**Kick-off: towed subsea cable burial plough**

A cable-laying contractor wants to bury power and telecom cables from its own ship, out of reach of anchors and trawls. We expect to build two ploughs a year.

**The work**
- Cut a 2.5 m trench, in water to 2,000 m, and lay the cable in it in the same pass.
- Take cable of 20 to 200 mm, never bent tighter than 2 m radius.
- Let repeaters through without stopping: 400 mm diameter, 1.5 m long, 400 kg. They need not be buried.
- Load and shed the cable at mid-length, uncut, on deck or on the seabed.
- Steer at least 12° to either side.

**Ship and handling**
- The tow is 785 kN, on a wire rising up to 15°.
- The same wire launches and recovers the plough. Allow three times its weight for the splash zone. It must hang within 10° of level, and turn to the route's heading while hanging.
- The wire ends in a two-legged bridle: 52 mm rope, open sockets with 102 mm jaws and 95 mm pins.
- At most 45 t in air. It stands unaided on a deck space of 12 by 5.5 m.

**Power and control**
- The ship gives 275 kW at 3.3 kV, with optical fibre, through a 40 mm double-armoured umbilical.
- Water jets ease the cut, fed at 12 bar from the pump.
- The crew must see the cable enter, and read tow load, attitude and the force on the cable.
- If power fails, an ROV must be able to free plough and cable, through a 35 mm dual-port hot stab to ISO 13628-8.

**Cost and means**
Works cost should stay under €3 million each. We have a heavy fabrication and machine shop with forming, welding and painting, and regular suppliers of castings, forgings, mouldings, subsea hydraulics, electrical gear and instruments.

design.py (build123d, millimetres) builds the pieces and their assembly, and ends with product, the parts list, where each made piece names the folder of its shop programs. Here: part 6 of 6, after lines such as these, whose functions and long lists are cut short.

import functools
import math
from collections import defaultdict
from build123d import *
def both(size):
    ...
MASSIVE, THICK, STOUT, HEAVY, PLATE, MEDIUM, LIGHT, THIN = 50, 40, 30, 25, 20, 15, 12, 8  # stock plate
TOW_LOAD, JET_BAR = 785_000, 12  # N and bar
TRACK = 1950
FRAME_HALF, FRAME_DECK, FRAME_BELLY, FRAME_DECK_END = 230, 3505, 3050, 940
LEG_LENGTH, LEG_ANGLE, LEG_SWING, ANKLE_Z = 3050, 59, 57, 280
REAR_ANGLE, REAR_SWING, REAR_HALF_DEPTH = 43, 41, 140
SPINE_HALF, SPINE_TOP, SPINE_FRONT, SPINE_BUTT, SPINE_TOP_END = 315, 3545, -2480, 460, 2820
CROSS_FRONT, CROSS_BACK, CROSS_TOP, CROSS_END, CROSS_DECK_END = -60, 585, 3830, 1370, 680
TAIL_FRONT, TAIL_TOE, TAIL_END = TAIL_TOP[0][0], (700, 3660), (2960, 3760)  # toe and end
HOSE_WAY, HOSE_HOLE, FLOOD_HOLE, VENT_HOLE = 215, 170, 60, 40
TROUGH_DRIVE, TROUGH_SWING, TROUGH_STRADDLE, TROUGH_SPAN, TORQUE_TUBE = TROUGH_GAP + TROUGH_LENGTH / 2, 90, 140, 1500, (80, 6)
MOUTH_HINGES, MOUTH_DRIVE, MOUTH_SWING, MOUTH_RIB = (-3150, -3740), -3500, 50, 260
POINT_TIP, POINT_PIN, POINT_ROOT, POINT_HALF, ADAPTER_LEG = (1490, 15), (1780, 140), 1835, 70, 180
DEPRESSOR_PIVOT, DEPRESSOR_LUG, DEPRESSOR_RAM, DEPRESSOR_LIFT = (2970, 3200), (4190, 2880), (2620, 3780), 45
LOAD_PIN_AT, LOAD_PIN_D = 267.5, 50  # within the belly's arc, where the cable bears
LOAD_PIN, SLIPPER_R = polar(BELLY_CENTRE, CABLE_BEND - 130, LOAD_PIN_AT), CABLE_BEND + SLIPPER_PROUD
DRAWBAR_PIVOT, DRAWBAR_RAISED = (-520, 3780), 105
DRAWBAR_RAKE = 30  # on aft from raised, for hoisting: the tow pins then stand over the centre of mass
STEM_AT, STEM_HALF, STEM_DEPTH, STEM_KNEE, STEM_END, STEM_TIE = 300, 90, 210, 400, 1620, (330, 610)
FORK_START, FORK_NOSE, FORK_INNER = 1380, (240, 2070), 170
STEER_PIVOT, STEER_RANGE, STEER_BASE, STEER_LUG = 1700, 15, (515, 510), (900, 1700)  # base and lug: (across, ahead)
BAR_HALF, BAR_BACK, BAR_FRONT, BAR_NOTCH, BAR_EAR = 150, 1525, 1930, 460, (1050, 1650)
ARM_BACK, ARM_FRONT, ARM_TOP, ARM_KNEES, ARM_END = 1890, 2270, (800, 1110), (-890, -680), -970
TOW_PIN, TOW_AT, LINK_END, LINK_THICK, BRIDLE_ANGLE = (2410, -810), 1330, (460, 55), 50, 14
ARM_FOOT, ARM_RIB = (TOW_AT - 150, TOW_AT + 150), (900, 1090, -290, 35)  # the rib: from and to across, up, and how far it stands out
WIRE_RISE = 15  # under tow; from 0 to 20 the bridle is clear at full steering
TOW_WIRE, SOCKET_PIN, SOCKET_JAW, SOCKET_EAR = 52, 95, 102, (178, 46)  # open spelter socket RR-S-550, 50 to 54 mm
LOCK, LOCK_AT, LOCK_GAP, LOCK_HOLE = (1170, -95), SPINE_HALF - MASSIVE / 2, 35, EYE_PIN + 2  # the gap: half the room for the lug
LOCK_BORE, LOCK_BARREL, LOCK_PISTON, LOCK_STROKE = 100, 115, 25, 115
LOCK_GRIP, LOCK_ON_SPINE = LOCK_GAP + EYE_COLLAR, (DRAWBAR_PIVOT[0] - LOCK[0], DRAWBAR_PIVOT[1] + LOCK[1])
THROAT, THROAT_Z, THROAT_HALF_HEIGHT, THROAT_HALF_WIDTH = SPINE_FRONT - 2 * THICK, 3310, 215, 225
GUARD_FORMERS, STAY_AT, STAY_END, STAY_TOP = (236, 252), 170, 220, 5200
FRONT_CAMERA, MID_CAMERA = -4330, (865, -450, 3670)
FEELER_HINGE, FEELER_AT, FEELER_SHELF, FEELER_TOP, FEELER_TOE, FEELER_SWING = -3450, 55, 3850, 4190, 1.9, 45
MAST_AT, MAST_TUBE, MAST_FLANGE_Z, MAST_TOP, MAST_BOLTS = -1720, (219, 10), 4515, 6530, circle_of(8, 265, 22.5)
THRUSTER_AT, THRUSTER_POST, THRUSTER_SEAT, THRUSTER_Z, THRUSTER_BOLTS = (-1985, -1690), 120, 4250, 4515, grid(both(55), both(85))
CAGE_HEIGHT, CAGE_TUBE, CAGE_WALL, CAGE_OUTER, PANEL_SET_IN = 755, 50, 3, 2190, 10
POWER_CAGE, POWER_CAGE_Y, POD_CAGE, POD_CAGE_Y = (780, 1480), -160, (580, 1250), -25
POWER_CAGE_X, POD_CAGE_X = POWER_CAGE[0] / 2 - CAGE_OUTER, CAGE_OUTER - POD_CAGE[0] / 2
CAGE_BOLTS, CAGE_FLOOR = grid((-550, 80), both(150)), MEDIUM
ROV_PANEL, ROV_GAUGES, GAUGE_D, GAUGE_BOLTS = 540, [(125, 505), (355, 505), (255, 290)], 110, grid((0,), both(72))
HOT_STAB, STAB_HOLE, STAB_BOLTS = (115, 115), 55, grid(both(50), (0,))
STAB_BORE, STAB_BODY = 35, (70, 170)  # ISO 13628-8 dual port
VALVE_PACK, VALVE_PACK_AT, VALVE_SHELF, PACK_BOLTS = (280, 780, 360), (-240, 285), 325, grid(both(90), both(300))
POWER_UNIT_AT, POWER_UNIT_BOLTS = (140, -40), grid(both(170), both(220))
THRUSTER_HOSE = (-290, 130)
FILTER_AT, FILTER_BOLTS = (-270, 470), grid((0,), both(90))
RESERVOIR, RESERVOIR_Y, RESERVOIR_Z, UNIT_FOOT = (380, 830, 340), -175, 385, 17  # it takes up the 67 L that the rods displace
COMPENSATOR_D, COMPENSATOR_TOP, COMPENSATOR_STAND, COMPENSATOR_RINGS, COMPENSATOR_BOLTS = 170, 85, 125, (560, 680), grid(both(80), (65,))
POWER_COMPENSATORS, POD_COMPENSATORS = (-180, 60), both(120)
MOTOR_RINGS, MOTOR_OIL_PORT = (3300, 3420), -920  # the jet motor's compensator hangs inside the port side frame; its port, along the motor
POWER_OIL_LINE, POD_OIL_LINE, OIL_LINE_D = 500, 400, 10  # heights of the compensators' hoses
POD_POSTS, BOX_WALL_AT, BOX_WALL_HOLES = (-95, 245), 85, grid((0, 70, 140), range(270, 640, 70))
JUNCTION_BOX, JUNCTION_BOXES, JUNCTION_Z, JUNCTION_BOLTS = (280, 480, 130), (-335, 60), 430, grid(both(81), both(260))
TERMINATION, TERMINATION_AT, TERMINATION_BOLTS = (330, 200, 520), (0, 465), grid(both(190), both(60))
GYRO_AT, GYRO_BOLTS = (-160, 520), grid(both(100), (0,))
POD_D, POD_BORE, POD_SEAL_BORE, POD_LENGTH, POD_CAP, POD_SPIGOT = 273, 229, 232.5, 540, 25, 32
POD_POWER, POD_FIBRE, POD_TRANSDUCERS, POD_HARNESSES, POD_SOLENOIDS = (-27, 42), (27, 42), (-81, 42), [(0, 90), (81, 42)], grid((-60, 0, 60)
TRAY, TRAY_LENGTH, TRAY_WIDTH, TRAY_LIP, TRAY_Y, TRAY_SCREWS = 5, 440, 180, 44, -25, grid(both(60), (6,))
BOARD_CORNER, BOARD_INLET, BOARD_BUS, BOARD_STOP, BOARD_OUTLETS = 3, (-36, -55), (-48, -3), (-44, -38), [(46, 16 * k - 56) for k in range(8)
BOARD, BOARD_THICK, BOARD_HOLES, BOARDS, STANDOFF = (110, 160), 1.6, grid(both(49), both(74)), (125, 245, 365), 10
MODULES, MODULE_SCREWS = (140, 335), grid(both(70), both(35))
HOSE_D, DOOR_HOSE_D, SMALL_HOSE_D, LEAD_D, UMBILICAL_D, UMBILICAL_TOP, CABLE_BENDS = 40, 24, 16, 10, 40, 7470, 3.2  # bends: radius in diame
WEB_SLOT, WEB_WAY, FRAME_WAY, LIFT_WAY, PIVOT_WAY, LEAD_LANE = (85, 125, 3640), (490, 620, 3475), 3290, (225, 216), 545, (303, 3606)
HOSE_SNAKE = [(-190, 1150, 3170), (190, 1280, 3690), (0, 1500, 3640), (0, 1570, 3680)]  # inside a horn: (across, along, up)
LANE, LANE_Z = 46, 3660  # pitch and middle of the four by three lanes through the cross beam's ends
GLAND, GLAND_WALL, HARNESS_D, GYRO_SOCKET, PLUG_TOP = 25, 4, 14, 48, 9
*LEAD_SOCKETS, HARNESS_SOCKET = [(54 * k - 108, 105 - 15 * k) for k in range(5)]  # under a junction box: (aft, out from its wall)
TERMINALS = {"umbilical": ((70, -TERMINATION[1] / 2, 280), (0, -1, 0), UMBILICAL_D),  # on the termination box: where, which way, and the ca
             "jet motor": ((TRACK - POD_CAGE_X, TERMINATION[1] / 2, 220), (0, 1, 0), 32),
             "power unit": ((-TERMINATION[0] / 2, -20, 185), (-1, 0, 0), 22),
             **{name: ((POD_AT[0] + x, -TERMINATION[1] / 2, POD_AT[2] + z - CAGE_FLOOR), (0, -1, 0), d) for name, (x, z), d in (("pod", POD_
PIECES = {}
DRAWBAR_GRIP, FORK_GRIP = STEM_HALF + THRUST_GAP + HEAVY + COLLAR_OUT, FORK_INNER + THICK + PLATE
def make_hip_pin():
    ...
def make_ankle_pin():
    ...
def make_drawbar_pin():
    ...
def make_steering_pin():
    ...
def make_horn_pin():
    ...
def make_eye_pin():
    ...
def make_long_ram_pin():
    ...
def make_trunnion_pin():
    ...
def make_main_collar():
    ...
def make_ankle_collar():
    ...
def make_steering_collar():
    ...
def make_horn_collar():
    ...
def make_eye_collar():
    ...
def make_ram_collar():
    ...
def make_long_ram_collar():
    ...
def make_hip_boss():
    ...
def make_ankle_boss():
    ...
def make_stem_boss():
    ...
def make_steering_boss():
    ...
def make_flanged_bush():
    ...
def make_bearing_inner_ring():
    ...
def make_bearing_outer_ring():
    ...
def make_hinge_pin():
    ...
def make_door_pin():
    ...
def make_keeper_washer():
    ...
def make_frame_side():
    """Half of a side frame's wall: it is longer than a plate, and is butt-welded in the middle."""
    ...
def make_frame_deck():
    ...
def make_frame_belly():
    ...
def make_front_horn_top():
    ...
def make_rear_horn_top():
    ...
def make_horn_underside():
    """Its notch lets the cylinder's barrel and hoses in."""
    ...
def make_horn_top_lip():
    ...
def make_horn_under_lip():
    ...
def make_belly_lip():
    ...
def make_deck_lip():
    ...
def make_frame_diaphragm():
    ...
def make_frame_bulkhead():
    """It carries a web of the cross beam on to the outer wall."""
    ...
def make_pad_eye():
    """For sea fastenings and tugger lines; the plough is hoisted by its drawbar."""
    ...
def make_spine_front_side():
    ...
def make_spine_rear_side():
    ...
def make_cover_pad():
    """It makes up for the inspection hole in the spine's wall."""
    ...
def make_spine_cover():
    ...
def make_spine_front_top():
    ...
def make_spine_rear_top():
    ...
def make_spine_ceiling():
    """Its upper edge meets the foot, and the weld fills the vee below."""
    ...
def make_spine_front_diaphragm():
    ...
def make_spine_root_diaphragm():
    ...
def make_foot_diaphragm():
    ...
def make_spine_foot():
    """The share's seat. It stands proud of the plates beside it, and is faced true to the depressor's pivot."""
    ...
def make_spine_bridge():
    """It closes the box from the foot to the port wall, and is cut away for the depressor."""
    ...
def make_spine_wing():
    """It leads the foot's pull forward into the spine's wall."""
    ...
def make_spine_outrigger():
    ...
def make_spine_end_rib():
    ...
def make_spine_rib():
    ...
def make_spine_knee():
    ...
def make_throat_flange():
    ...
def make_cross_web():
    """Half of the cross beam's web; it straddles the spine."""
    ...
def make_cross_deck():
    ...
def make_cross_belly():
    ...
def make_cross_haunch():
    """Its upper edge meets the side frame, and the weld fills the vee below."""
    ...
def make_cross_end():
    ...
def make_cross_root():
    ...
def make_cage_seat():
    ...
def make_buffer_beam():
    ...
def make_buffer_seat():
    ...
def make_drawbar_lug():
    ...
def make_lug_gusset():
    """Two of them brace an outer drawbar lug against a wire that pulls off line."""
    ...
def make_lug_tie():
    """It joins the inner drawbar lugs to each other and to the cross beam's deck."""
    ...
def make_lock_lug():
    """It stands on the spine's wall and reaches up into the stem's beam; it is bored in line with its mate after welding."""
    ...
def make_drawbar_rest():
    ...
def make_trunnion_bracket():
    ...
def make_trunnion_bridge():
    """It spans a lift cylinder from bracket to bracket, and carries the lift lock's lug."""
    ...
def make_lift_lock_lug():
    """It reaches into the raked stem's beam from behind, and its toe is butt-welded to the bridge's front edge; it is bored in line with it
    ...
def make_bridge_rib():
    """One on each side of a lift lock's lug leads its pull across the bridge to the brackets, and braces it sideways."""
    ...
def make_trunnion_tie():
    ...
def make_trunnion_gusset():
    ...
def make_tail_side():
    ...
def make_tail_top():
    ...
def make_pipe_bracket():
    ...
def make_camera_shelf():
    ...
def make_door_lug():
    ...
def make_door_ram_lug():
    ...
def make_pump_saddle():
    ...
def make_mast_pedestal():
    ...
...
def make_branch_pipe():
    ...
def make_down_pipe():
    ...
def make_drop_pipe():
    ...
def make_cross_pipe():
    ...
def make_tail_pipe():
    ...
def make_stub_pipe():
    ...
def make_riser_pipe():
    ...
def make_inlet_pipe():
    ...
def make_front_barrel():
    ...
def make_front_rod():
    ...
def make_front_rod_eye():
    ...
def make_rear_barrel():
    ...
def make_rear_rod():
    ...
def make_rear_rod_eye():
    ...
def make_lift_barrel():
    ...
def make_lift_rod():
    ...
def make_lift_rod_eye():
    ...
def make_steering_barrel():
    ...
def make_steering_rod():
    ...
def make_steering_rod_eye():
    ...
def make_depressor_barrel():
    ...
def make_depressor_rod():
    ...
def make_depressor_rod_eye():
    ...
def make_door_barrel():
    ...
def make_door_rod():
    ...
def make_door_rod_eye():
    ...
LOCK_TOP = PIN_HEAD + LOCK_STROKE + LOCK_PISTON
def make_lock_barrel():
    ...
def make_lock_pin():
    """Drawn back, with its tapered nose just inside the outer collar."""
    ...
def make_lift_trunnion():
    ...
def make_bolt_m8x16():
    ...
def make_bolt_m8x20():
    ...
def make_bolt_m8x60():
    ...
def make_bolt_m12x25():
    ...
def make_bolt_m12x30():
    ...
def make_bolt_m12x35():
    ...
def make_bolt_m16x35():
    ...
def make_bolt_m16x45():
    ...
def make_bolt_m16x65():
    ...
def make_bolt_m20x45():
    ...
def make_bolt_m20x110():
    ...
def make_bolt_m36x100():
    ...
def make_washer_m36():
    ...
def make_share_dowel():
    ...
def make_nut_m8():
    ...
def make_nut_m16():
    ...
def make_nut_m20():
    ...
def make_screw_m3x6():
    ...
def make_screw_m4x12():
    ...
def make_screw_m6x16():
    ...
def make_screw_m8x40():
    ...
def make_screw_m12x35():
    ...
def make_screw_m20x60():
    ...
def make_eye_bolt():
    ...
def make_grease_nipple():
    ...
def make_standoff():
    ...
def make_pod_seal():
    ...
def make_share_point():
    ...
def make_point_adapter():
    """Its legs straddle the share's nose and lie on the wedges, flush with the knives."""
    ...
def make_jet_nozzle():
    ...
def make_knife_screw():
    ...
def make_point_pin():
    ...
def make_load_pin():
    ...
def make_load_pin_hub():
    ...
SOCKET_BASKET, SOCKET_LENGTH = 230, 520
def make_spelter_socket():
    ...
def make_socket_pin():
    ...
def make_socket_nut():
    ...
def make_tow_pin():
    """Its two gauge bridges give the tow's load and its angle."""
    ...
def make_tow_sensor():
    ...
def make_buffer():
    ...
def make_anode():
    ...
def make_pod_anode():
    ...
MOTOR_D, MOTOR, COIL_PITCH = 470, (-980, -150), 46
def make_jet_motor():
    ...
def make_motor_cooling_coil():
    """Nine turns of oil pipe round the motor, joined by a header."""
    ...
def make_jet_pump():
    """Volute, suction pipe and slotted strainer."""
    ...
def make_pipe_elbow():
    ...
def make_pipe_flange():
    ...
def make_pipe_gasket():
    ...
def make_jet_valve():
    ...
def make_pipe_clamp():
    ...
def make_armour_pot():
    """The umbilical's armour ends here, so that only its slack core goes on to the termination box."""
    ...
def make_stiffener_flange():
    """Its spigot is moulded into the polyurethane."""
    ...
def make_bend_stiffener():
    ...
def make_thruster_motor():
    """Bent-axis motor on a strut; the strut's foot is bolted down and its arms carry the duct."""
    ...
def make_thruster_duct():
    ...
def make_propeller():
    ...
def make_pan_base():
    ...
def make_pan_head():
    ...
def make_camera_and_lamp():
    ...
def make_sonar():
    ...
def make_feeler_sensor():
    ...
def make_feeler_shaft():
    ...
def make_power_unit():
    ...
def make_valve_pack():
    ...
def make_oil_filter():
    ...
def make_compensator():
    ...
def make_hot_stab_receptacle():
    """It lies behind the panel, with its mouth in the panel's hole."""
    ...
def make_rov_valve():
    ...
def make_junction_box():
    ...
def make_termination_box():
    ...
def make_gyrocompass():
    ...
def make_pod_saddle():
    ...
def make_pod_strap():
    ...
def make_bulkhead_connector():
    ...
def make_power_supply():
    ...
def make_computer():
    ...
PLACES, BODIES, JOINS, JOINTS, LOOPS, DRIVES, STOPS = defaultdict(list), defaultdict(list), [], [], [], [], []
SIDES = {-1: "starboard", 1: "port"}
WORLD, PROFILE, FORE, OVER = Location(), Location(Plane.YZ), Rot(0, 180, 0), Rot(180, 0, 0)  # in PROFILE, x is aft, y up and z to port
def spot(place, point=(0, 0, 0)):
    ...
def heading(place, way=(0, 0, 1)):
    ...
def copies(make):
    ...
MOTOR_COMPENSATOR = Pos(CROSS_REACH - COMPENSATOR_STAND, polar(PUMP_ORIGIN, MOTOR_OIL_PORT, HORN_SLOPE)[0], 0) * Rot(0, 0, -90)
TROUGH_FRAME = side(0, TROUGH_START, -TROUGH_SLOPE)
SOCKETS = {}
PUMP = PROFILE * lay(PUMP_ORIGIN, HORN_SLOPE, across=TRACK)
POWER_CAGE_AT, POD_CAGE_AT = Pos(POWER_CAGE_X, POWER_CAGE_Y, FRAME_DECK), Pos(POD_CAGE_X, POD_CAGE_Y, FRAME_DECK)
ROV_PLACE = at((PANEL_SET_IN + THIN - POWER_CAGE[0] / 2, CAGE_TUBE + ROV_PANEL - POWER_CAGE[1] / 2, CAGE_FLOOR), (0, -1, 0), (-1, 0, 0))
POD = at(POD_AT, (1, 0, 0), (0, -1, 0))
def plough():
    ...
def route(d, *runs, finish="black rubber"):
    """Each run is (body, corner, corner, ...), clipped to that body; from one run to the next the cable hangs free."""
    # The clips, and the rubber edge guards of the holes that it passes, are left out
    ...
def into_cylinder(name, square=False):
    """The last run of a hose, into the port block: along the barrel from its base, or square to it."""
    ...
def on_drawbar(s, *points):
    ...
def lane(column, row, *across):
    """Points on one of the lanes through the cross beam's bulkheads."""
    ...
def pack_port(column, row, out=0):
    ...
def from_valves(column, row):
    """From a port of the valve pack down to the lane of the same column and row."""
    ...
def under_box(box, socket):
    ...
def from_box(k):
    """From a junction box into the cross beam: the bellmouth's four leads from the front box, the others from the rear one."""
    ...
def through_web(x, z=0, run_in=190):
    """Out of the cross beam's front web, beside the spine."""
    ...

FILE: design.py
def hoses():
    """To each actuator run both its hoses and its transducer's lead, in one spiral wrap; the wrap is drawn as one hose"""
    found = []
    for s, name in SIDES.items():
        for fore, leg, k in ((-1, "front", 0), (1, "rear", 1)):
            x, y = s * TRACK - 25, HOSE_WAY + 25 * fore
            if s < 0:
                turn = pack_port(k, 0, 130)
                start = [pack_port(k, 0), turn, (turn[0], y + 20, 3660), (x, y, 3560)]
            else:
                start = [*from_valves(1 + k, 0), *lane(1 + k, 0, CROSS_END + 100), (x, y, 3680)]
            snake = [(s * TRACK + across, fore * along, up) for across, along, up in HOSE_SNAKE]  # loose, to pay out as the barrel swings; drawn clipped
            run = ("chassis", *start, (x, y, FRAME_WAY), (s * TRACK - 25, fore * FRAME_DECK_END, FRAME_WAY), *snake)
            found.append(route(HOSE_D, run, into_cylinder(f"{name} {leg} leg cylinder", True)))
        x, (column, row) = s * LIFT_WAY[0], (1, 1) if s > 0 else (0, 1)
        y = lane(column, row, x)[0][1]
        run = ("chassis", *from_valves(column, row), *lane(column, row, x), (x, y, 3920), (x + s * 20, y + 160, 3920), (s * STEM_AT, CROSS_DECK_END, 3890))
        found.append(route(HOSE_D, run, into_cylinder(name + " lift cylinder", True)))
        x, (column, row) = s * (WEB_WAY[1] - 30), (0, 0) if s > 0 else (0, -1)
        run = ("chassis", *from_valves(column, row), *lane(column, row, x - 80), *through_web(x), (s * PIVOT_WAY, -440, 3560), (s * PIVOT_WAY, -500, 3660))
        found.append(route(HOSE_D, run, ("drawbar", *on_drawbar(s, (130, 0, PIVOT_WAY), (200, 0, PIVOT_WAY), (240, 0, PIVOT_WAY + 30))), into_cylinder(name + " steering cylinder")))
        x, row, way, port = s * (WEB_WAY[1] + 10), 2 + (s > 0), PIVOT_WAY + 45, LOCK_AT + LOCK_GRIP + LOCK_TOP / 2
        along = [(a, b, c + s * 10) for a, b, c in lane(2, -1, -CROSS_END - 170, x - 70)]
        run = ("chassis", pack_port(-1, row), pack_port(-1, row, 130 + 15 * s), *along, *through_web(x, -16), (s * way, -440, 3520), (s * way, -500, 3640))
        found.append(route(SMALL_HOSE_D, run, ("drawbar", *on_drawbar(s, (110, -70, way), (170, -90, way), (330, -185, 440), (850, -185, 440), (LOCK[0] - 170, LOCK[1], port), (LOCK[0] - LOCK_BARREL / 2, LOCK[1], port)))))
    x = -WEB_SLOT[0]
    run = ("chassis", *from_valves(3, 0), *lane(3, 0, x), (x, CROSS_BACK - 100, WEB_SLOT[2]), (x, TAIL_FRONT + 200, WEB_SLOT[2]), (0, 2000, 3850), (0, 2450, 3900), (0, 2655, 3900), (0, 2690, 3880))
    found.append(route(HOSE_D, run, into_cylinder("depressor cylinder")))
    doors = [[*from_valves(column, 1), *lane(column, 1, x - 60), (x, CROSS_FRONT + 130, LANE_Z + 80), *through_web(x, -14, 130)] for column, x in ((2, WEB_WAY[0]), (3, WEB_WAY[0] + 40))]
    found.append(route(DOOR_HOSE_D, ("chassis", *doors[0]), into_cylinder("trough cylinder")))
    x = into_cylinder("lower bellmouth cylinder")[1][0]
    found.append(route(DOOR_HOSE_D, ("chassis", *doors[1], *along_spine(-30), (520, -2800, 3560), (540, -3100, 3760), (x, -3340, 4030), (x, MOUTH_DRIVE, 4030), (x, MOUTH_DRIVE, 3930)), into_cylinder("lower bellmouth cylinder")))
    x, y, z = spot(POWER_CAGE_AT, (THRUSTER_HOSE[0], VALVE_PACK_AT[1] - VALVE_PACK[1] / 2, CAGE_FLOOR + THRUSTER_HOSE[1]))
    motor = (THRUSTER_AT[0] - 30, THRUSTER_AT[1] + 65, THRUSTER_Z)
    found.append(route(HOSE_D, ("chassis", (x + 130, y, 3900), (x + 130, y - 100, 3900), (x + 130, y - 230, z), (x, y - 480, z), (x, -1080, z), (motor[0], -1430, 4010), (motor[0], -1430, THRUSTER_Z), motor)))
    return found


def along_spine(dz):
    """Forward along the spine's port side, and round the throat flange."""
    x, z = SPINE_HALF + 25, WEB_WAY[2] + dz
    return [(WEB_WAY[0] + 50, -430, z + 20), (x, -650, z + 20), (x, SPINE_FRONT + 330, z + 20), (x + 110, SPINE_FRONT + 80, z + 20), (x + 110, THROAT - 80, z + 20)]


def power_pack_lines():
    cage = lambda *points: ("chassis", *(spot(POWER_CAGE_AT, point) for point in points))
    (ux, uy), (fx, fy), (vx, vy), axis = POWER_UNIT_AT, FILTER_AT, VALVE_PACK_AT, CAGE_FLOOR + 200
    pack, inlet = vy - VALVE_PACK[1] / 2, pack_port(2, 0, 80)
    rise = (inlet[0] - POWER_CAGE_X, fy + 40, 120)
    lines = [route(22, cage((ux - 80, uy - 520, axis), (-60, uy - 520, axis), (-60, fy, axis), (fx + 65, fy, axis))),  # pump to filter
             route(22, (*cage((fx + 65, *rise[1:]), rise), inlet, pack_port(2, 0))),  # filter to valves
             route(26, cage((vx + 20, pack, 620), (vx + 20, pack - 170, 620), (ux - RESERVOIR[0] / 2, pack - 170, 620))),  # return
             route(26, cage((ux, uy - 480, RESERVOIR_Z), (ux, uy - 480, axis + 80)))]  # suction
    stems = [spot(ROV_PLACE, (*point, THIN - 100)) for point in ROV_GAUGES]
    for stem, (x, z) in zip(stems, ((-215, stems[0][2]), (-150, stems[1][2]), (-215, 460))):  # each ROV valve's two hoses to the pack: legs; depressor and doors; locks and drawbar
        lines.append(route(SMALL_HOSE_D, cage(stem, *dict.fromkeys([(x, *stem[1:]), (x, stem[1], z)]), (x, pack, z))))
    (ax, up), (bx, _), (cx, low), (sx, sz), r = *ROV_GAUGES, HOT_STAB, GAUGE_D / 2
    for run in ([(sx, sz + STAB_BODY[0] / 2), (sx, low), (cx - r, low)], [(cx, low + r), (cx, up), (ax + r, up)], [(ax, up + r), (ax, up + 130), (bx, up + 130), (bx, up + r)]):
        lines.append(route(SMALL_HOSE_D, cage(*(spot(ROV_PLACE, (*point, -72)) for point in run))))  # pressure and return, from the hot stab to each valve in turn
    return lines + compensator_lines(POWER_CAGE_AT, POWER_CAGE, POWER_OIL_LINE, zip(POWER_COMPENSATORS, (pack, RESERVOIR_Y - RESERVOIR[1] / 2)))


def compensator_lines(frame, size, z, runs):
    """Each runs straight aft, from its compensator to the oil-filled unit that it keeps at sea pressure."""
    start = PANEL_SET_IN - size[1] / 2 - COMPENSATOR_STAND + COMPENSATOR_D / 2
    return [route(OIL_LINE_D, ("chassis", spot(frame, (x, start, z)), spot(frame, (x, y, z)))) for x, y in runs]


def box_oil_lines():
    front, rear = ([y + s * JUNCTION_BOX[0] / 2 for s in both(1)] for y in JUNCTION_BOXES)
    link = route(OIL_LINE_D, ("chassis", *(spot(POD_CAGE_AT, (POD_COMPENSATORS[1], y, POD_OIL_LINE)) for y in (front[1], rear[0]))))
    return [link, *compensator_lines(POD_CAGE_AT, POD_CAGE, POD_OIL_LINE, zip(POD_COMPENSATORS, (TERMINATION_AT[1] - TERMINATION[1] / 2, front[0])))]


def motor_oil_line():
    port, top = spot(PUMP, (MOTOR_OIL_PORT, MOTOR_D / 2, 0)), spot(MOTOR_COMPENSATOR, (0, 0, MOTOR_RINGS[1] + HEAVY + COMPENSATOR_TOP))
    return route(OIL_LINE_D, ("chassis", top, (*top[:2], port[2]), port))


def leads():
    """Sensor leads, each with its supply and signal cores."""
    def forward(k):
        return [*from_box(k), *through_web(WEB_WAY[0] + 12 * k, 30, 80), *along_spine(12 * k), (330 - 12 * k, -2950, 3720), (150 - 12 * k, -3200, 3800)]

    up_the_guard = lambda x: [(x, -3420, 4060), (x, -3900, 4600), (x, FRONT_CAMERA + 210, 5000)]
    found = [route(LEAD_D, ("chassis", *forward(0), *up_the_guard(8), (0, FRONT_CAMERA + 210, STAY_TOP + 90), (0, FRONT_CAMERA + 52, STAY_TOP + 90))),
             route(LEAD_D, ("chassis", *forward(1), *up_the_guard(-8), (0, FRONT_CAMERA + 150, STAY_TOP - 50), (0, FRONT_CAMERA + 30, STAY_TOP - 50)))]
    for k, s in enumerate(SIDES, 2):
        x, z = s * FEELER_AT, FEELER_SHELF + 60
        found.append(route(LEAD_D, ("chassis", *forward(k), (x, FEELER_HINGE + 140, z), (x, FEELER_HINGE + 45, z))))
        x = s * (WEB_WAY[0] + 55)
        run = ("chassis", *from_box(k + 2), *([] if s > 0 else [(x + 200, LEAD_LANE[0], LEAD_LANE[1])]), *through_web(x, 30, 80), (s * (PIVOT_WAY - 40), -440, 3560), (s * (PIVOT_WAY - 40), -500, 3660))
        stem = STEM_AT + STEM_HALF + 15
        over, sensor = FORK_GRIP + 80, TOW_AT - DRAWBAR_GRIP - 65
        found.append(route(LEAD_D, run, ("drawbar", *on_drawbar(s, (120, -20, PIVOT_WAY - 40), (300, -175, stem), (LOCK[0] - 330, -175, stem), (FORK_START - 150, FORK_OUTER + 20, stem),
                                                           (FORK_START + 20, FORK_OUTER + 20, stem), (FORK_START + 100, over, stem), (STEER_PIVOT - 140, over, 120), (STEER_PIVOT, over, 120), (STEER_PIVOT + 50, over, 170))),
                           ("crossbar", *on_drawbar(s, (BAR_FRONT - 90, BAR_HALF + 15, 600), (BAR_FRONT - 60, BAR_HALF + 15, 700), (ARM_FRONT + 20, BAR_HALF + 15, 1000),
                                                   (ARM_FRONT + 20, ARM_RIB[2], ARM_RIB[1] + 30), (ARM_FRONT + 20, -700, sensor - 70), (*TOW_PIN, sensor - 70), (*TOW_PIN, sensor)))))
    x, y, z = MID_CAMERA
    found.append(route(LEAD_D, ("chassis", *from_box(6), *through_web(WEB_WAY[1] + 10, 20, 80), (WEB_WAY[1] + 10, CROSS_FRONT - 170, z + 70), (x, CROSS_FRONT - 170, z + 70), (x, y + 52, z + 70))))
    x, (y, z) = WEB_SLOT[1] - 10, LOAD_PIN
    found.append(route(LEAD_D, ("chassis", *from_box(7), (x, LEAD_LANE[0], WEB_SLOT[2]), (x, TAIL_FRONT + 200, WEB_SLOT[2]), (x, SPINE_TOP_END + 60, 3600), (x, SPINE_TOP_END + 80, 3480), (50, 2930, 3400), (45, 2990, 3370)),
                       ("depressor", (40, 3200, 3170), (0, 3900, 2600), (0, 4400, 1980), (0, 4760, 1690), (0, 5300, 960), (0, y, z + 150), (0, y, z + LOAD_PIN_D / 2))))
    return found


def power_cables():
    def lead_out(name, reach):
        place, way, _ = TERMINALS[name]
        return [spot(POD_CAGE_AT * Pos(*TERMINATION_AT, CAGE_FLOOR), Vector(place) + Vector(way) * step) for step in (0, reach)]

    def from_pod(socket, *reaches):
        return [spot(POD_CAGE_AT * POD, (*socket, -POD_CAP - 50 - reach)) for reach in (0, *reaches)]

    size = lambda name: TERMINALS[name][2]
    x, z = TRACK + 25, FRAME_WAY + 20
    umbilical = [(TRACK, MAST_AT, UMBILICAL_TOP), (TRACK, MAST_AT, 3990), (x + 110, -1330, z), (x, -FRAME_DECK_END - 40, z), (x, HOSE_WAY - 10, z), *lead_out("umbilical", 135)[::-1]]
    unit = spot(POWER_CAGE_AT, (POWER_UNIT_AT[0], POWER_UNIT_AT[1] + 350, CAGE_FLOOR + 200))
    found = [route(UMBILICAL_D, ("chassis", *umbilical), finish="#a9abae plastic"),
             route(size("jet motor"), ("chassis", *lead_out("jet motor", 150), spot(PUMP, (MOTOR[0] - 60, 0, 0)))),
             route(size("power unit"), ("chassis", *lead_out("power unit", 120), *lane(3, -1, CROSS_END + 60, -CROSS_END - 160), (unit[0], TERMINATION_AT[1] - 50, unit[2] - 80), (unit[0], unit[1] + 150, unit[2]), unit)),
             *(route(size(name), ("chassis", lead_out(name, 0)[0], *from_pod(socket))) for name, socket in (("pod", POD_POWER), ("fibre", POD_FIBRE)))]
    for socket, (dy, dz), port in zip((POD_TRANSDUCERS, *POD_SOLENOIDS), ((-8, 8), (-8, -8), (8, -8), (8, 8)), ((1, 1), (2, 1), (3, 0), (3, 1))):  # to the valve pack, in one lane
        along = [(x, y + dy, z + dz) for x, y, z in lane(1, -1, CROSS_END + 80, -CROSS_END - 170)]
        start = from_pod(socket, 90 + dy)
        drop = [(*start[1][:2], along[0][2])] * (socket == POD_TRANSDUCERS)
        found.append(route(HARNESS_D, ("chassis", *start, *drop, *along, pack_port(*port, 100), pack_port(*port))))
    gyro = spot(POD_CAGE_AT, (BOX_WALL_AT - 200, *GYRO_AT))
    x, y, _ = under_box(1, (JUNCTION_BOX[0] / 2, GYRO_SOCKET))
    found.append(route(LEAD_D, ("chassis", gyro, (gyro[0] - 60, *gyro[1:]), (gyro[0] - 60, y + 60, gyro[2]), (x, y + 60, gyro[2]), (x, y, gyro[2]))))
    for k, socket in enumerate(POD_HARNESSES):
        x, y, z = under_box(k, HARNESS_SOCKET)
        low, start = FRAME_DECK + 35 + 20 * k, from_pod(socket, 175 - 10 * k)
        found.append(route(HARNESS_D, ("chassis", *start, (*start[1][:2], low), (x, start[1][1], low), (x, y, low), (x, y, z))))
    return found


def pod_wiring():
    inside = lambda *points: ("chassis", *(spot(POD_CAGE_AT * POD, point) for point in points))
    stem, board, module_z = 18 - POD_CAP, TRAY_Y + TRAY + STANDOFF + BOARD_THICK, TRAY_Y - 20
    supply, computer = (POD_SPIGOT + along for along in MODULES)
    out_of = lambda socket, z: ((*socket, stem), (*socket, z))
    wires = [route(5, inside(*out_of(POD_POWER, 80), (-99, 20, 110), (-99, module_z, 130), (-75, module_z - 10, supply), (-50, module_z - 10, supply))),  # live, neutral and earth
             route(3, inside(*out_of(POD_FIBRE, 100), (108, 10, 130), (104, -40, 160), (104, -40, computer + 50), (50, module_z, computer + 50))),
             route(5, inside((30, module_z, supply + 85), (30, module_z, computer - 85))),  # 24 V to the computer
             route(4, inside(*out_of(POD_TRANSDUCERS, 55), (-107, 10, 75), (-106, -30, 100), (-106, -30, computer + 50), (-50, module_z, computer + 50)))]
    for k, socket in enumerate(POD_HARNESSES):  # 24 V and data out to the junction boxes
        z = computer - 60 + 30 * k
        wires.append(route(5, inside(*out_of(socket, 75), (85, 60 - 10 * k, 110), (85, 60 - 10 * k, z - 40), (97, 20, z), (97, module_z - 5, z), (50, module_z - 5, z))))
    for k, (along, socket) in enumerate(zip(BOARDS, POD_SOLENOIDS[::-1])):
        z, (outlet_z, outlet_x) = POD_SPIGOT + along, BOARD_OUTLETS[-1]
        for tap_off, (plug_z, plug_x) in ((supply + 20, BOARD_INLET), (computer - 30, BOARD_BUS), (computer - 20, BOARD_STOP)):  # 24 V, RS-485, stop loop
            start = tap_off + 20 * k
            wires.append(route(4, inside((-50, module_z, start), (-98, module_z, start), (-98, 30, z + plug_z), (plug_x, 30, z + plug_z), (plug_x, board + PLUG_TOP, z + plug_z))))
        wires.append(route(5, inside(*out_of(socket, 52 + 10 * k), (96, -40, 58 + 10 * k), (96, 25 + 7 * k, 70 + 10 * k), (outlet_x + 40, 25 + 7 * k, z + outlet_z), (outlet_x, 25, z + outlet_z),
                                     (outlet_x, board + PLUG_TOP, z + outlet_z))))  # one loom to all eight solenoid plugs, drawn to the last
    return wires


def cables():
    tow_wires = [route(TOW_WIRE, (body, spot(place, (SOCKET_LENGTH, 0, 0)), spot(place, (2100, 0, 0))), finish="steel") for body, place in SOCKETS.items()]
    return tow_wires + power_cables() + hoses() + power_pack_lines() + box_oil_lines() + [motor_oil_line()] + leads() + pod_wiring()


if __name__ == "__main__":
    order = plough()
    assembly = Compound(children=[
        *copies(make_hip_pin),  # Hip pin
        *copies(make_ankle_pin),  # Ankle pin
        *copies(make_drawbar_pin),  # Drawbar pin
        *copies(make_steering_pin),  # Steering pin
        *copies(make_horn_pin),  # Horn pin
        *copies(make_eye_pin),  # Eye pin
        *copies(make_long_ram_pin),  # Long ram pin
        *copies(make_trunnion_pin),  # Trunnion pin
        *copies(make_main_collar),  # Main collar
        *copies(make_ankle_collar),  # Ankle collar
        *copies(make_steering_collar),  # Steering collar
        *copies(make_horn_collar),  # Horn collar
        *copies(make_eye_collar),  # Eye collar
        *copies(make_ram_collar),  # Ram collar
        *copies(make_long_ram_collar),  # Long ram collar
        *copies(make_hip_boss),  # Hip boss
        *copies(make_ankle_boss),  # Ankle boss
        *copies(make_stem_boss),  # Stem boss
        *copies(make_steering_boss),  # Steering boss
        *copies(make_flanged_bush),  # Flanged bush
        *copies(make_bearing_inner_ring),  # Bearing inner ring
        *copies(make_bearing_outer_ring),  # Bearing outer ring
        *copies(make_hinge_pin),  # Hinge pin
        *copies(make_door_pin),  # Door pin
        *copies(make_keeper_washer),  # Keeper washer
        *copies(make_frame_side),  # Frame side
        *copies(make_frame_deck),  # Frame deck
        *copies(make_frame_belly),  # Frame belly
        *copies(make_front_horn_top),  # Front horn top
        *copies(make_rear_horn_top),  # Rear horn top
        *copies(make_horn_underside),  # Horn underside
        *copies(make_horn_top_lip),  # Horn top lip
        *copies(make_horn_under_lip),  # Horn under lip
        *copies(make_belly_lip),  # Belly lip
        *copies(make_deck_lip),  # Deck lip
        *copies(make_frame_diaphragm),  # Frame diaphragm
        *copies(make_frame_bulkhead),  # Frame bulkhead
        *copies(make_pad_eye),  # Pad eye
        *copies(make_spine_front_side),  # Spine front side
        *copies(make_spine_rear_side),  # Spine rear side
        *copies(make_cover_pad),  # Cover pad
        *copies(make_spine_cover),  # Spine cover
        *copies(make_spine_front_top),  # Spine front top
        *copies(make_spine_rear_top),  # Spine rear top
        *copies(make_spine_ceiling),  # Spine ceiling
        *copies(make_spine_front_diaphragm),  # Spine front diaphragm
        *copies(make_spine_root_diaphragm),  # Spine root diaphragm
        *copies(make_foot_diaphragm),  # Foot diaphragm
        *copies(make_spine_foot),  # Spine foot
        *copies(make_spine_bridge),  # Spine bridge
        *copies(make_spine_wing),  # Spine wing
        *copies(make_spine_outrigger),  # Spine outrigger
        *copies(make_spine_end_rib),  # Spine end rib
        *copies(make_spine_rib),  # Spine rib
        *copies(make_spine_knee),  # Spine knee
        *copies(make_throat_flange),  # Throat flange
        *copies(make_cross_web),  # Cross web
        *copies(make_cross_deck),  # Cross deck
        *copies(make_cross_belly),  # Cross belly
        *copies(make_cross_haunch),  # Cross haunch
        *copies(make_cross_end),  # Cross end
        *copies(make_cross_root),  # Cross root
        *copies(make_cage_seat),  # Cage seat
        *copies(make_buffer_beam),  # Buffer beam
        *copies(make_buffer_seat),  # Buffer seat
        *copies(make_drawbar_lug),  # Drawbar lug
        *copies(make_lug_gusset),  # Lug gusset
        *copies(make_lug_tie),  # Lug tie
        *copies(make_lock_lug),  # Lock lug
        *copies(make_drawbar_rest),  # Drawbar rest
        *copies(make_trunnion_bracket),  # Trunnion bracket
        *copies(make_trunnion_bridge),  # Trunnion bridge
        *copies(make_lift_lock_lug),  # Lift lock lug
        *copies(make_bridge_rib),  # Bridge rib
        *copies(make_trunnion_tie),  # Trunnion tie
        *copies(make_trunnion_gusset),  # Trunnion gusset
        *copies(make_tail_side),  # Tail side
        *copies(make_tail_top),  # Tail top
        *copies(make_pipe_bracket),  # Pipe bracket
        *copies(make_camera_shelf),  # Camera shelf
        *copies(make_door_lug),  # Door lug
        *copies(make_door_ram_lug),  # Door ram lug
        *copies(make_pump_saddle),  # Pump saddle
        *copies(make_mast_pedestal),  # Mast pedestal
        *copies(make_mast_flange),  # Mast flange
        *copies(make_thruster_post),  # Thruster post
        *copies(make_thruster_seat),  # Thruster seat
        *copies(make_trough_floor),  # Trough floor
        *copies(make_trough_front_floor),  # Trough front floor
        *copies(make_trough_kerb),  # Trough kerb
        *copies(make_trough_arm),  # Trough arm
        *copies(make_trough_lever),  # Trough lever
        *copies(make_long_torque_tube),  # Long torque tube
        *copies(make_short_torque_tube),  # Short torque tube
        *copies(make_share_front_side),  # Share front side
        *copies(make_share_inlet_side),  # Share inlet side
        *copies(make_share_middle_side),  # Share middle side
        *copies(make_share_tail_side),  # Share tail side
        *copies(make_share_nose),  # Share nose
        *copies(make_share_wedge),  # Share wedge
        *copies(make_duct_lid),  # Duct lid
        *copies(make_duct_back),  # Duct back
        *copies(make_cable_guide),  # Cable guide
        *copies(make_guide_cheek),  # Guide cheek
        *copies(make_guide_apron),  # Guide apron
        *copies(make_share_rib),  # Share rib
        *copies(make_share_heel),  # Share heel
        *copies(make_share_tail_floor),  # Share tail floor
        *copies(make_hanger_flange),  # Hanger flange
        *copies(make_hanger_web),  # Hanger web
        *copies(make_hanger_shoulder),  # Hanger shoulder
        *copies(make_hanger_sole),  # Hanger sole
        *copies(make_hanger_wall),  # Hanger wall
        *copies(make_hanger_front),  # Hanger front
        *copies(make_hanger_rib),  # Hanger rib
        *copies(make_hanger_prow),  # Hanger prow
        *copies(make_knife),  # Knife
        *copies(make_short_knife),  # Short knife
        *copies(make_ramp_side),  # Ramp side
        *copies(make_ramp_top),  # Ramp top
        *copies(make_ramp_slope),  # Ramp slope
        *copies(make_ramp_key),  # Ramp key
        *copies(make_ramp_nose_rib),  # Ramp nose rib
        *copies(make_ramp_tail_rib),  # Ramp tail rib
        *copies(make_ramp_cup),  # Ramp cup
        *copies(make_depressor_arm),  # Depressor arm
        *copies(make_depressor_blade),  # Depressor blade
        *copies(make_depressor_belly),  # Depressor belly
        *copies(make_depressor_back),  # Depressor back
        *copies(make_depressor_web),  # Depressor web
        *copies(make_slipper),  # Slipper
        *copies(make_slipper_lug),  # Slipper lug
        *copies(make_front_leg_side),  # Front leg side
        *copies(make_front_hip_cheek),  # Front hip cheek
        *copies(make_ankle_cheek),  # Ankle cheek
        *copies(make_front_leg_top),  # Front leg top
        *copies(make_front_leg_underside),  # Front leg underside
        *copies(make_front_leg_web),  # Front leg web
        *copies(make_front_leg_diaphragm),  # Front leg diaphragm
        *copies(make_ankle_cover),  # Ankle cover
        *copies(make_front_leg_lug),  # Front leg lug
        *copies(make_rung),  # Rung
        *copies(make_rear_leg_side),  # Rear leg side
        *copies(make_rear_hip_cheek),  # Rear hip cheek
        *copies(make_rear_leg_top),  # Rear leg top
        *copies(make_rear_leg_underside),  # Rear leg underside
        *copies(make_rear_leg_web),  # Rear leg web
        *copies(make_rear_leg_end),  # Rear leg end
        *copies(make_rear_leg_lug),  # Rear leg lug
        *copies(make_rear_foot),  # Rear foot
        *copies(make_foot_rib),  # Foot rib
        *copies(make_skid_nose),  # Skid nose
        *copies(make_skid_sole),  # Skid sole
        *copies(make_skid_wear_nose),  # Skid wear nose
        *copies(make_skid_wear_sole),  # Skid wear sole
        *copies(make_skid_nose_rib),  # Skid nose rib
        *copies(make_skid_cross_rib),  # Skid cross rib
        *copies(make_skid_edge_rib),  # Skid edge rib
        *copies(make_skid_tail_rib),  # Skid tail rib
        *copies(make_skid_rib),  # Skid rib
        *copies(make_skid_deck),  # Skid deck
        *copies(make_skid_block),  # Skid block
        *copies(make_pedestal_cheek),  # Pedestal cheek
        *copies(make_pedestal_face),  # Pedestal face
        *copies(make_pedestal_gusset),  # Pedestal gusset
        *copies(make_stem_side),  # Stem side
        *copies(make_stem_underside),  # Stem underside

        *copies(make_stem_doubler),  # Stem doubler
        *copies(make_stem_chin),  # Stem chin
        *copies(make_stem_back),  # Stem back
        *copies(make_stem_tie),  # Stem tie
        *copies(make_stem_bulkhead),  # Stem bulkhead
        *copies(make_fork_plate),  # Fork plate
        *copies(make_fork_nose),  # Fork nose
        *copies(make_steering_bracket),  # Steering bracket
        *copies(make_crossbar_top),  # Crossbar top
        *copies(make_crossbar_underside),  # Crossbar underside
        *copies(make_crossbar_front_web),  # Crossbar front web
        *copies(make_crossbar_rear_web),  # Crossbar rear web
        *copies(make_crossbar_diagonal),  # Crossbar diagonal
        *copies(make_crossbar_rear_diagonal),  # Crossbar rear diagonal
        *copies(make_drop_arm_flange),  # Drop arm flange
        *copies(make_drop_arm_inner_web),  # Drop arm inner web
        *copies(make_drop_arm_outer_web),  # Drop arm outer web
        *copies(make_drop_arm_short_web),  # Drop arm short web
        *copies(make_drop_arm_stiffener),  # Drop arm stiffener
        *copies(make_drop_arm_rib),  # Drop arm rib
        *copies(make_drop_arm_foot),  # Drop arm foot
        *copies(make_tow_lug),  # Tow lug
        *copies(make_link_cheek),  # Link cheek
        *copies(make_link_tongue),  # Link tongue
        *copies(make_link_gusset),  # Link gusset
        *copies(make_mouth_floor),  # Mouth floor
        *copies(make_mouth_left_wall),  # Mouth left wall
        *copies(make_mouth_right_wall),  # Mouth right wall
        *copies(make_mouth_shelf),  # Mouth shelf
        *copies(make_mouth_hinge_shelf),  # Mouth hinge shelf
        *copies(make_mouth_gusset),  # Mouth gusset
        *copies(make_mouth_upright),  # Mouth upright
        *copies(make_mouth_slotted_cheek),  # Mouth slotted cheek
        *copies(make_mouth_hinge_cheek),  # Mouth hinge cheek
        *copies(make_mouth_rear_arm),  # Mouth rear arm
        *copies(make_mouth_front_arm),  # Mouth front arm
        *copies(make_mouth_front_lever),  # Mouth front lever
        *copies(make_mouth_rear_lever),  # Mouth rear lever
        *copies(make_mouth_front_bridge),  # Mouth front bridge
        *copies(make_mouth_rear_bridge),  # Mouth rear bridge
        *copies(make_guard_former),  # Guard former
        *copies(make_guard_web),  # Guard web
        *copies(make_guard_outer_flange),  # Guard outer flange
        *copies(make_guard_inner_flange),  # Guard inner flange
        *copies(make_guard_bar),  # Guard bar
        *copies(make_rub_bar),  # Rub bar
        *copies(make_stay_web),  # Stay web
        *copies(make_stay_flange),  # Stay flange
        *copies(make_camera_platform),  # Camera platform
        *copies(make_camera_base),  # Camera base
        *copies(make_camera_hoop),  # Camera hoop
        *copies(make_camera_rail),  # Camera rail
        *copies(make_feeler_shelf),  # Feeler shelf
        *copies(make_feeler_gusset),  # Feeler gusset
        *copies(make_feeler),  # Feeler
        *copies(make_power_cage_floor),  # Power cage floor
        *copies(make_pod_cage_floor),  # Pod cage floor
        *copies(make_cage_post),  # Cage post
        *copies(make_cage_mullion),  # Cage mullion
        *copies(make_power_cage_rail),  # Power cage rail
        *copies(make_power_cage_tie),  # Power cage tie
        *copies(make_pod_cage_rail),  # Pod cage rail
        *copies(make_pod_cage_tie),  # Pod cage tie
        *copies(make_grating_cleat),  # Grating cleat
        *copies(make_power_cage_grating),  # Power cage grating
        *copies(make_pod_cage_grating),  # Pod cage grating
        *copies(make_power_cage_front),  # Power cage front
        *copies(make_pod_cage_front),  # Pod cage front
        *copies(make_rov_panel),  # Rov panel
        *copies(make_compensator_ring),  # Compensator ring
        *copies(make_valve_shelf),  # Valve shelf
        *copies(make_shelf_leg),  # Shelf leg
        *copies(make_box_wall),  # Box wall
        *copies(make_grab_rail),  # Grab rail
        *copies(make_pod_tube),  # Pod tube
        *copies(make_pod_blank_cap),  # Pod blank cap
        *copies(make_pod_connector_cap),  # Pod connector cap
        *copies(make_pod_tray),  # Pod tray
        *copies(make_tray_rest),  # Tray rest
        *copies(make_valve_driver_board),  # Valve driver board
        *copies(make_outlet_pipe),  # Outlet pipe
        *copies(make_return_pipe),  # Return pipe
        *copies(make_valve_pipe),  # Valve pipe
        *copies(make_branch_pipe),  # Branch pipe
        *copies(make_down_pipe),  # Down pipe
        *copies(make_drop_pipe),  # Drop pipe
        *copies(make_cross_pipe),  # Cross pipe
        *copies(make_tail_pipe),  # Tail pipe
        *copies(make_stub_pipe),  # Stub pipe
        *copies(make_riser_pipe),  # Riser pipe
        *copies(make_inlet_pipe),  # Inlet pipe
        *copies(make_front_barrel),  # Front barrel
        *copies(make_front_rod),  # Front rod
        *copies(make_front_rod_eye),  # Front rod eye
        *copies(make_rear_barrel),  # Rear barrel
        *copies(make_rear_rod),  # Rear rod
        *copies(make_rear_rod_eye),  # Rear rod eye
        *copies(make_lift_barrel),  # Lift barrel
        *copies(make_lift_rod),  # Lift rod
        *copies(make_lift_rod_eye),  # Lift rod eye
        *copies(make_steering_barrel),  # Steering barrel
        *copies(make_steering_rod),  # Steering rod
        *copies(make_steering_rod_eye),  # Steering rod eye
        *copies(make_depressor_barrel),  # Depressor barrel
        *copies(make_depressor_rod),  # Depressor rod
        *copies(make_depressor_rod_eye),  # Depressor rod eye
        *copies(make_door_barrel),  # Door barrel
        *copies(make_door_rod),  # Door rod
        *copies(make_door_rod_eye),  # Door rod eye
        *copies(make_lock_barrel),  # Lock barrel
        *copies(make_lock_pin),  # Lock pin
        *copies(make_lift_trunnion),  # Lift trunnion
        *copies(make_bolt_m8x16),  # Bolt m8x16
        *copies(make_bolt_m8x20),  # Bolt m8x20
        *copies(make_bolt_m8x60),  # Bolt m8x60
        *copies(make_bolt_m12x25),  # Bolt m12x25
        *copies(make_bolt_m12x30),  # Bolt m12x30
        *copies(make_bolt_m12x35),  # Bolt m12x35
        *copies(make_bolt_m16x35),  # Bolt m16x35
        *copies(make_bolt_m16x45),  # Bolt m16x45
        *copies(make_bolt_m16x65),  # Bolt m16x65
        *copies(make_bolt_m20x45),  # Bolt m20x45
        *copies(make_bolt_m20x110),  # Bolt m20x110
        *copies(make_bolt_m36x100),  # Bolt m36x100
        *copies(make_washer_m36),  # Washer m36
        *copies(make_share_dowel),  # Share dowel
        *copies(make_nut_m8),  # Nut m8
        *copies(make_nut_m16),  # Nut m16
        *copies(make_nut_m20),  # Nut m20
        *copies(make_screw_m3x6),  # Screw m3x6
        *copies(make_screw_m4x12),  # Screw m4x12
        *copies(make_screw_m6x16),  # Screw m6x16
        *copies(make_screw_m8x40),  # Screw m8x40
        *copies(make_screw_m12x35),  # Screw m12x35
        *copies(make_screw_m20x60),  # Screw m20x60
        *copies(make_eye_bolt),  # Eye bolt
        *copies(make_grease_nipple),  # Grease nipple
        *copies(make_standoff),  # Standoff
        *copies(make_pod_seal),  # Pod seal
        *copies(make_share_point),  # Share point
        *copies(make_point_adapter),  # Point adapter
        *copies(make_jet_nozzle),  # Jet nozzle
        *copies(make_knife_screw),  # Knife screw
        *copies(make_point_pin),  # Point pin
        *copies(make_load_pin),  # Load pin
        *copies(make_load_pin_hub),  # Load pin hub
        *copies(make_spelter_socket),  # Spelter socket
        *copies(make_socket_pin),  # Socket pin
        *copies(make_socket_nut),  # Socket nut
        *copies(make_tow_pin),  # Tow pin
        *copies(make_tow_sensor),  # Tow sensor
        *copies(make_buffer),  # Buffer
        *copies(make_anode),  # Anode
        *copies(make_pod_anode),  # Pod anode
        *copies(make_jet_motor),  # Jet motor
        *copies(make_motor_cooling_coil),  # Motor cooling coil
        *copies(make_jet_pump),  # Jet pump
        *copies(make_pipe_elbow),  # Pipe elbow
        *copies(make_pipe_flange),  # Pipe flange
        *copies(make_pipe_gasket),  # Pipe gasket
        *copies(make_jet_valve),  # Jet valve
        *copies(make_pipe_clamp),  # Pipe clamp
        *copies(make_armour_pot),  # Armour pot
        *copies(make_stiffener_flange),  # Stiffener flange
        *copies(make_bend_stiffener),  # Bend stiffener
        *copies(make_thruster_motor),  # Thruster motor
        *copies(make_thruster_duct),  # Thruster duct
        *copies(make_propeller),  # Propeller
        *copies(make_pan_base),  # Pan base
        *copies(make_pan_head),  # Pan head
        *copies(make_camera_and_lamp),  # Camera and lamp
        *copies(make_sonar),  # Sonar
        *copies(make_feeler_sensor),  # Feeler sensor
        *copies(make_feeler_shaft),  # Feeler shaft
        *copies(make_power_unit),  # Power unit
        *copies(make_valve_pack),  # Valve pack
        *copies(make_oil_filter),  # Oil filter
        *copies(make_compensator),  # Compensator
        *copies(make_hot_stab_receptacle),  # Hot stab receptacle
        *copies(make_rov_valve),  # Rov valve
        *copies(make_junction_box),  # Junction box
        *copies(make_termination_box),  # Termination box
        *copies(make_gyrocompass),  # Gyrocompass
        *copies(make_pod_saddle),  # Pod saddle
        *copies(make_pod_strap),  # Pod strap
        *copies(make_bulkhead_connector),  # Bulkhead connector
        *copies(make_power_supply),  # Power supply
        *copies(make_computer),  # Computer
    ])

    def each_side(values):
        return {f"{name} {joint}": value for name in SIDES.values() for joint, value in values.items()}

    doors = {"depressor": DEPRESSOR_LIFT, "trough": TROUGH_SWING, "lower bellmouth": MOUTH_SWING}
    product = {
        "name": "Subsea cable burial plough, 2.5 m trench",
        "yearly": 2,

        "pieces": PIECES,
        "bodies": dict(BODIES),
        "joins": JOINS,  # MAG, but TIG on the pipes. The fitter bevels butts and lugs with the hand torch, to weld them right through; they are drawn and cut square
        "joints": JOINTS,
        "loops": LOOPS,
        "stops": STOPS,
        "drives": DRIVES,
        "tools": [{"on": "Share point-1", "at": [0, *POINT_TIP], "payload_kg": 0},
                  {"on": "Trough floor-1", "at": spot(PROFILE * TROUGH_FRAME, (TROUGH_DRIVE + TROUGH_STRADDLE, 0, 0)), "payload_kg": 400}],  # a 400 mm repeater; it goes on over the kerbs and the share's top, under the lifted depressor
        # The umbilical has three separate 3.3 kV circuits, which pass through the termination box without meeting: jet motor (three-phase, 52 A),
        #   power unit (three-phase, 6 A) and the pod's transformer (single-phase, 0.6 A). On the ship each has its own breaker, contactor,
        #   overload relay and insulation monitor; the jet motor's contactor closes only while the depth sensor reads under water.
        #   The umbilical's earth ends on the box's bar; each motor's cable and the pod's has an earth core.
        # 230 V, 3 A, from the box's fused transformer to the pod; the fibre has a cable and a connector of its own. 24 V, 19 A at most, from the pod's
        #   power supply to computer, boards (a 6.3 A fuse each) and junction boxes. The pod's heat goes by its tray and cap to the sea.
        # Valves: 11 stations with 24 V 1.1 A solenoids, on 22 of the three driver boards' 24 outputs; each board has a 16-way connector and cable.
        #   Two solenoids each: four legs, drawbar (both cylinders), its lock (both pins), steering (both), depressor, trough, lower bellmouth, thruster.
        #   The ship tows or hoists only when both locks read in, and the drawbar's station works only when both read out.
        #   The locks are drawn at full pressure, and pushed in through a reducing valve at the pack's outlet, whether the pump or an ROV feeds them.
        # Without power an ROV plugs its own pressure and return into the hot stab, which feeds the panel's three valves. These join the cylinders' hoses
        #   in the valve pack, each branch by its own check valves, so that the ROV's oil pilots the over-centre valves and drives the cylinders as the pump's does.
        #   In order: the four legs lift the share out; the depressor and both doors open and shed the cable; the locks are drawn and the drawbar rises.
        # The 11 cylinders' transducers and the locks' switches come back in the hose wraps to the valve pack, and by a fourth cable (15 cores) to the computer's inputs.
        # Cameras and lamps (2.5 A each), sonar, feelers, both tow pins, the slipper's load pin and gyrocompass each have a lead to a junction box.
        # Stop: the button on the ship opens both motors' contactors, and pod, cameras and sensors stay live; each board's relay drops its solenoid rail
        #   when its stop loop opens; the valves spring to centre and the over-centre valves hold every cylinder.
        "cables": cables(),
        "order": order,
        "digs": ["Share point-1"],
        "show": [{"move": {**doors, "drawbar": -DRAWBAR_RAKE, **each_side({"tow link": -DRAWBAR_RAKE})}, "seconds": 0.9},  # open to load or shed the cable, by the open port side of the share; rake for hoisting
                 {"move": each_side({"lock": LOCK_STROKE}), "seconds": 0.2},
                 {"move": {**dict.fromkeys(doors, 0), "thruster": 720, "front camera tilt": 30}, "seconds": 0.9},  # shut, and turn to the route
                 {"move": each_side({"lock": 0}), "seconds": 0.2},
                 {"move": {"drawbar": DRAWBAR_RAISED, **each_side({"tow link": DRAWBAR_RAISED - 90})}, "seconds": 1.3},  # from lifting down to its rests
                 {"move": each_side({"lock": LOCK_STROKE}), "seconds": 0.3},
                 {"move": each_side({"tow link": DRAWBAR_RAISED + WIRE_RISE - 90, "front leg": LEG_SWING, "ankle": LEG_SWING, "rear leg": REAR_SWING}), "seconds": 1.3},
                 {"move": {"steering": STEER_RANGE}, "seconds": 0.5},
                 {"move": {"steering": -STEER_RANGE}, "seconds": 0.9}],
        "spec": {"grams": 35_000_000, "volts": 3300, "watts": 275_000, "ip": 68,
                 "loads": [{"on": f"Spelter socket-{k}", "newtons": TOW_LOAD / 2, "way": heading(place, (1, 0, 0))} for k, place in enumerate(SOCKETS.values(), 1)]
                 + [{"in": "Cross pipe-1", "bar": JET_BAR}],
                 "flows": [{"of": "water", "bar": JET_BAR, "in": spot(PUMP, (300, 0, 0)), "out": spot(PLACES[make_jet_nozzle][0]), "bore": 21}]},
    }
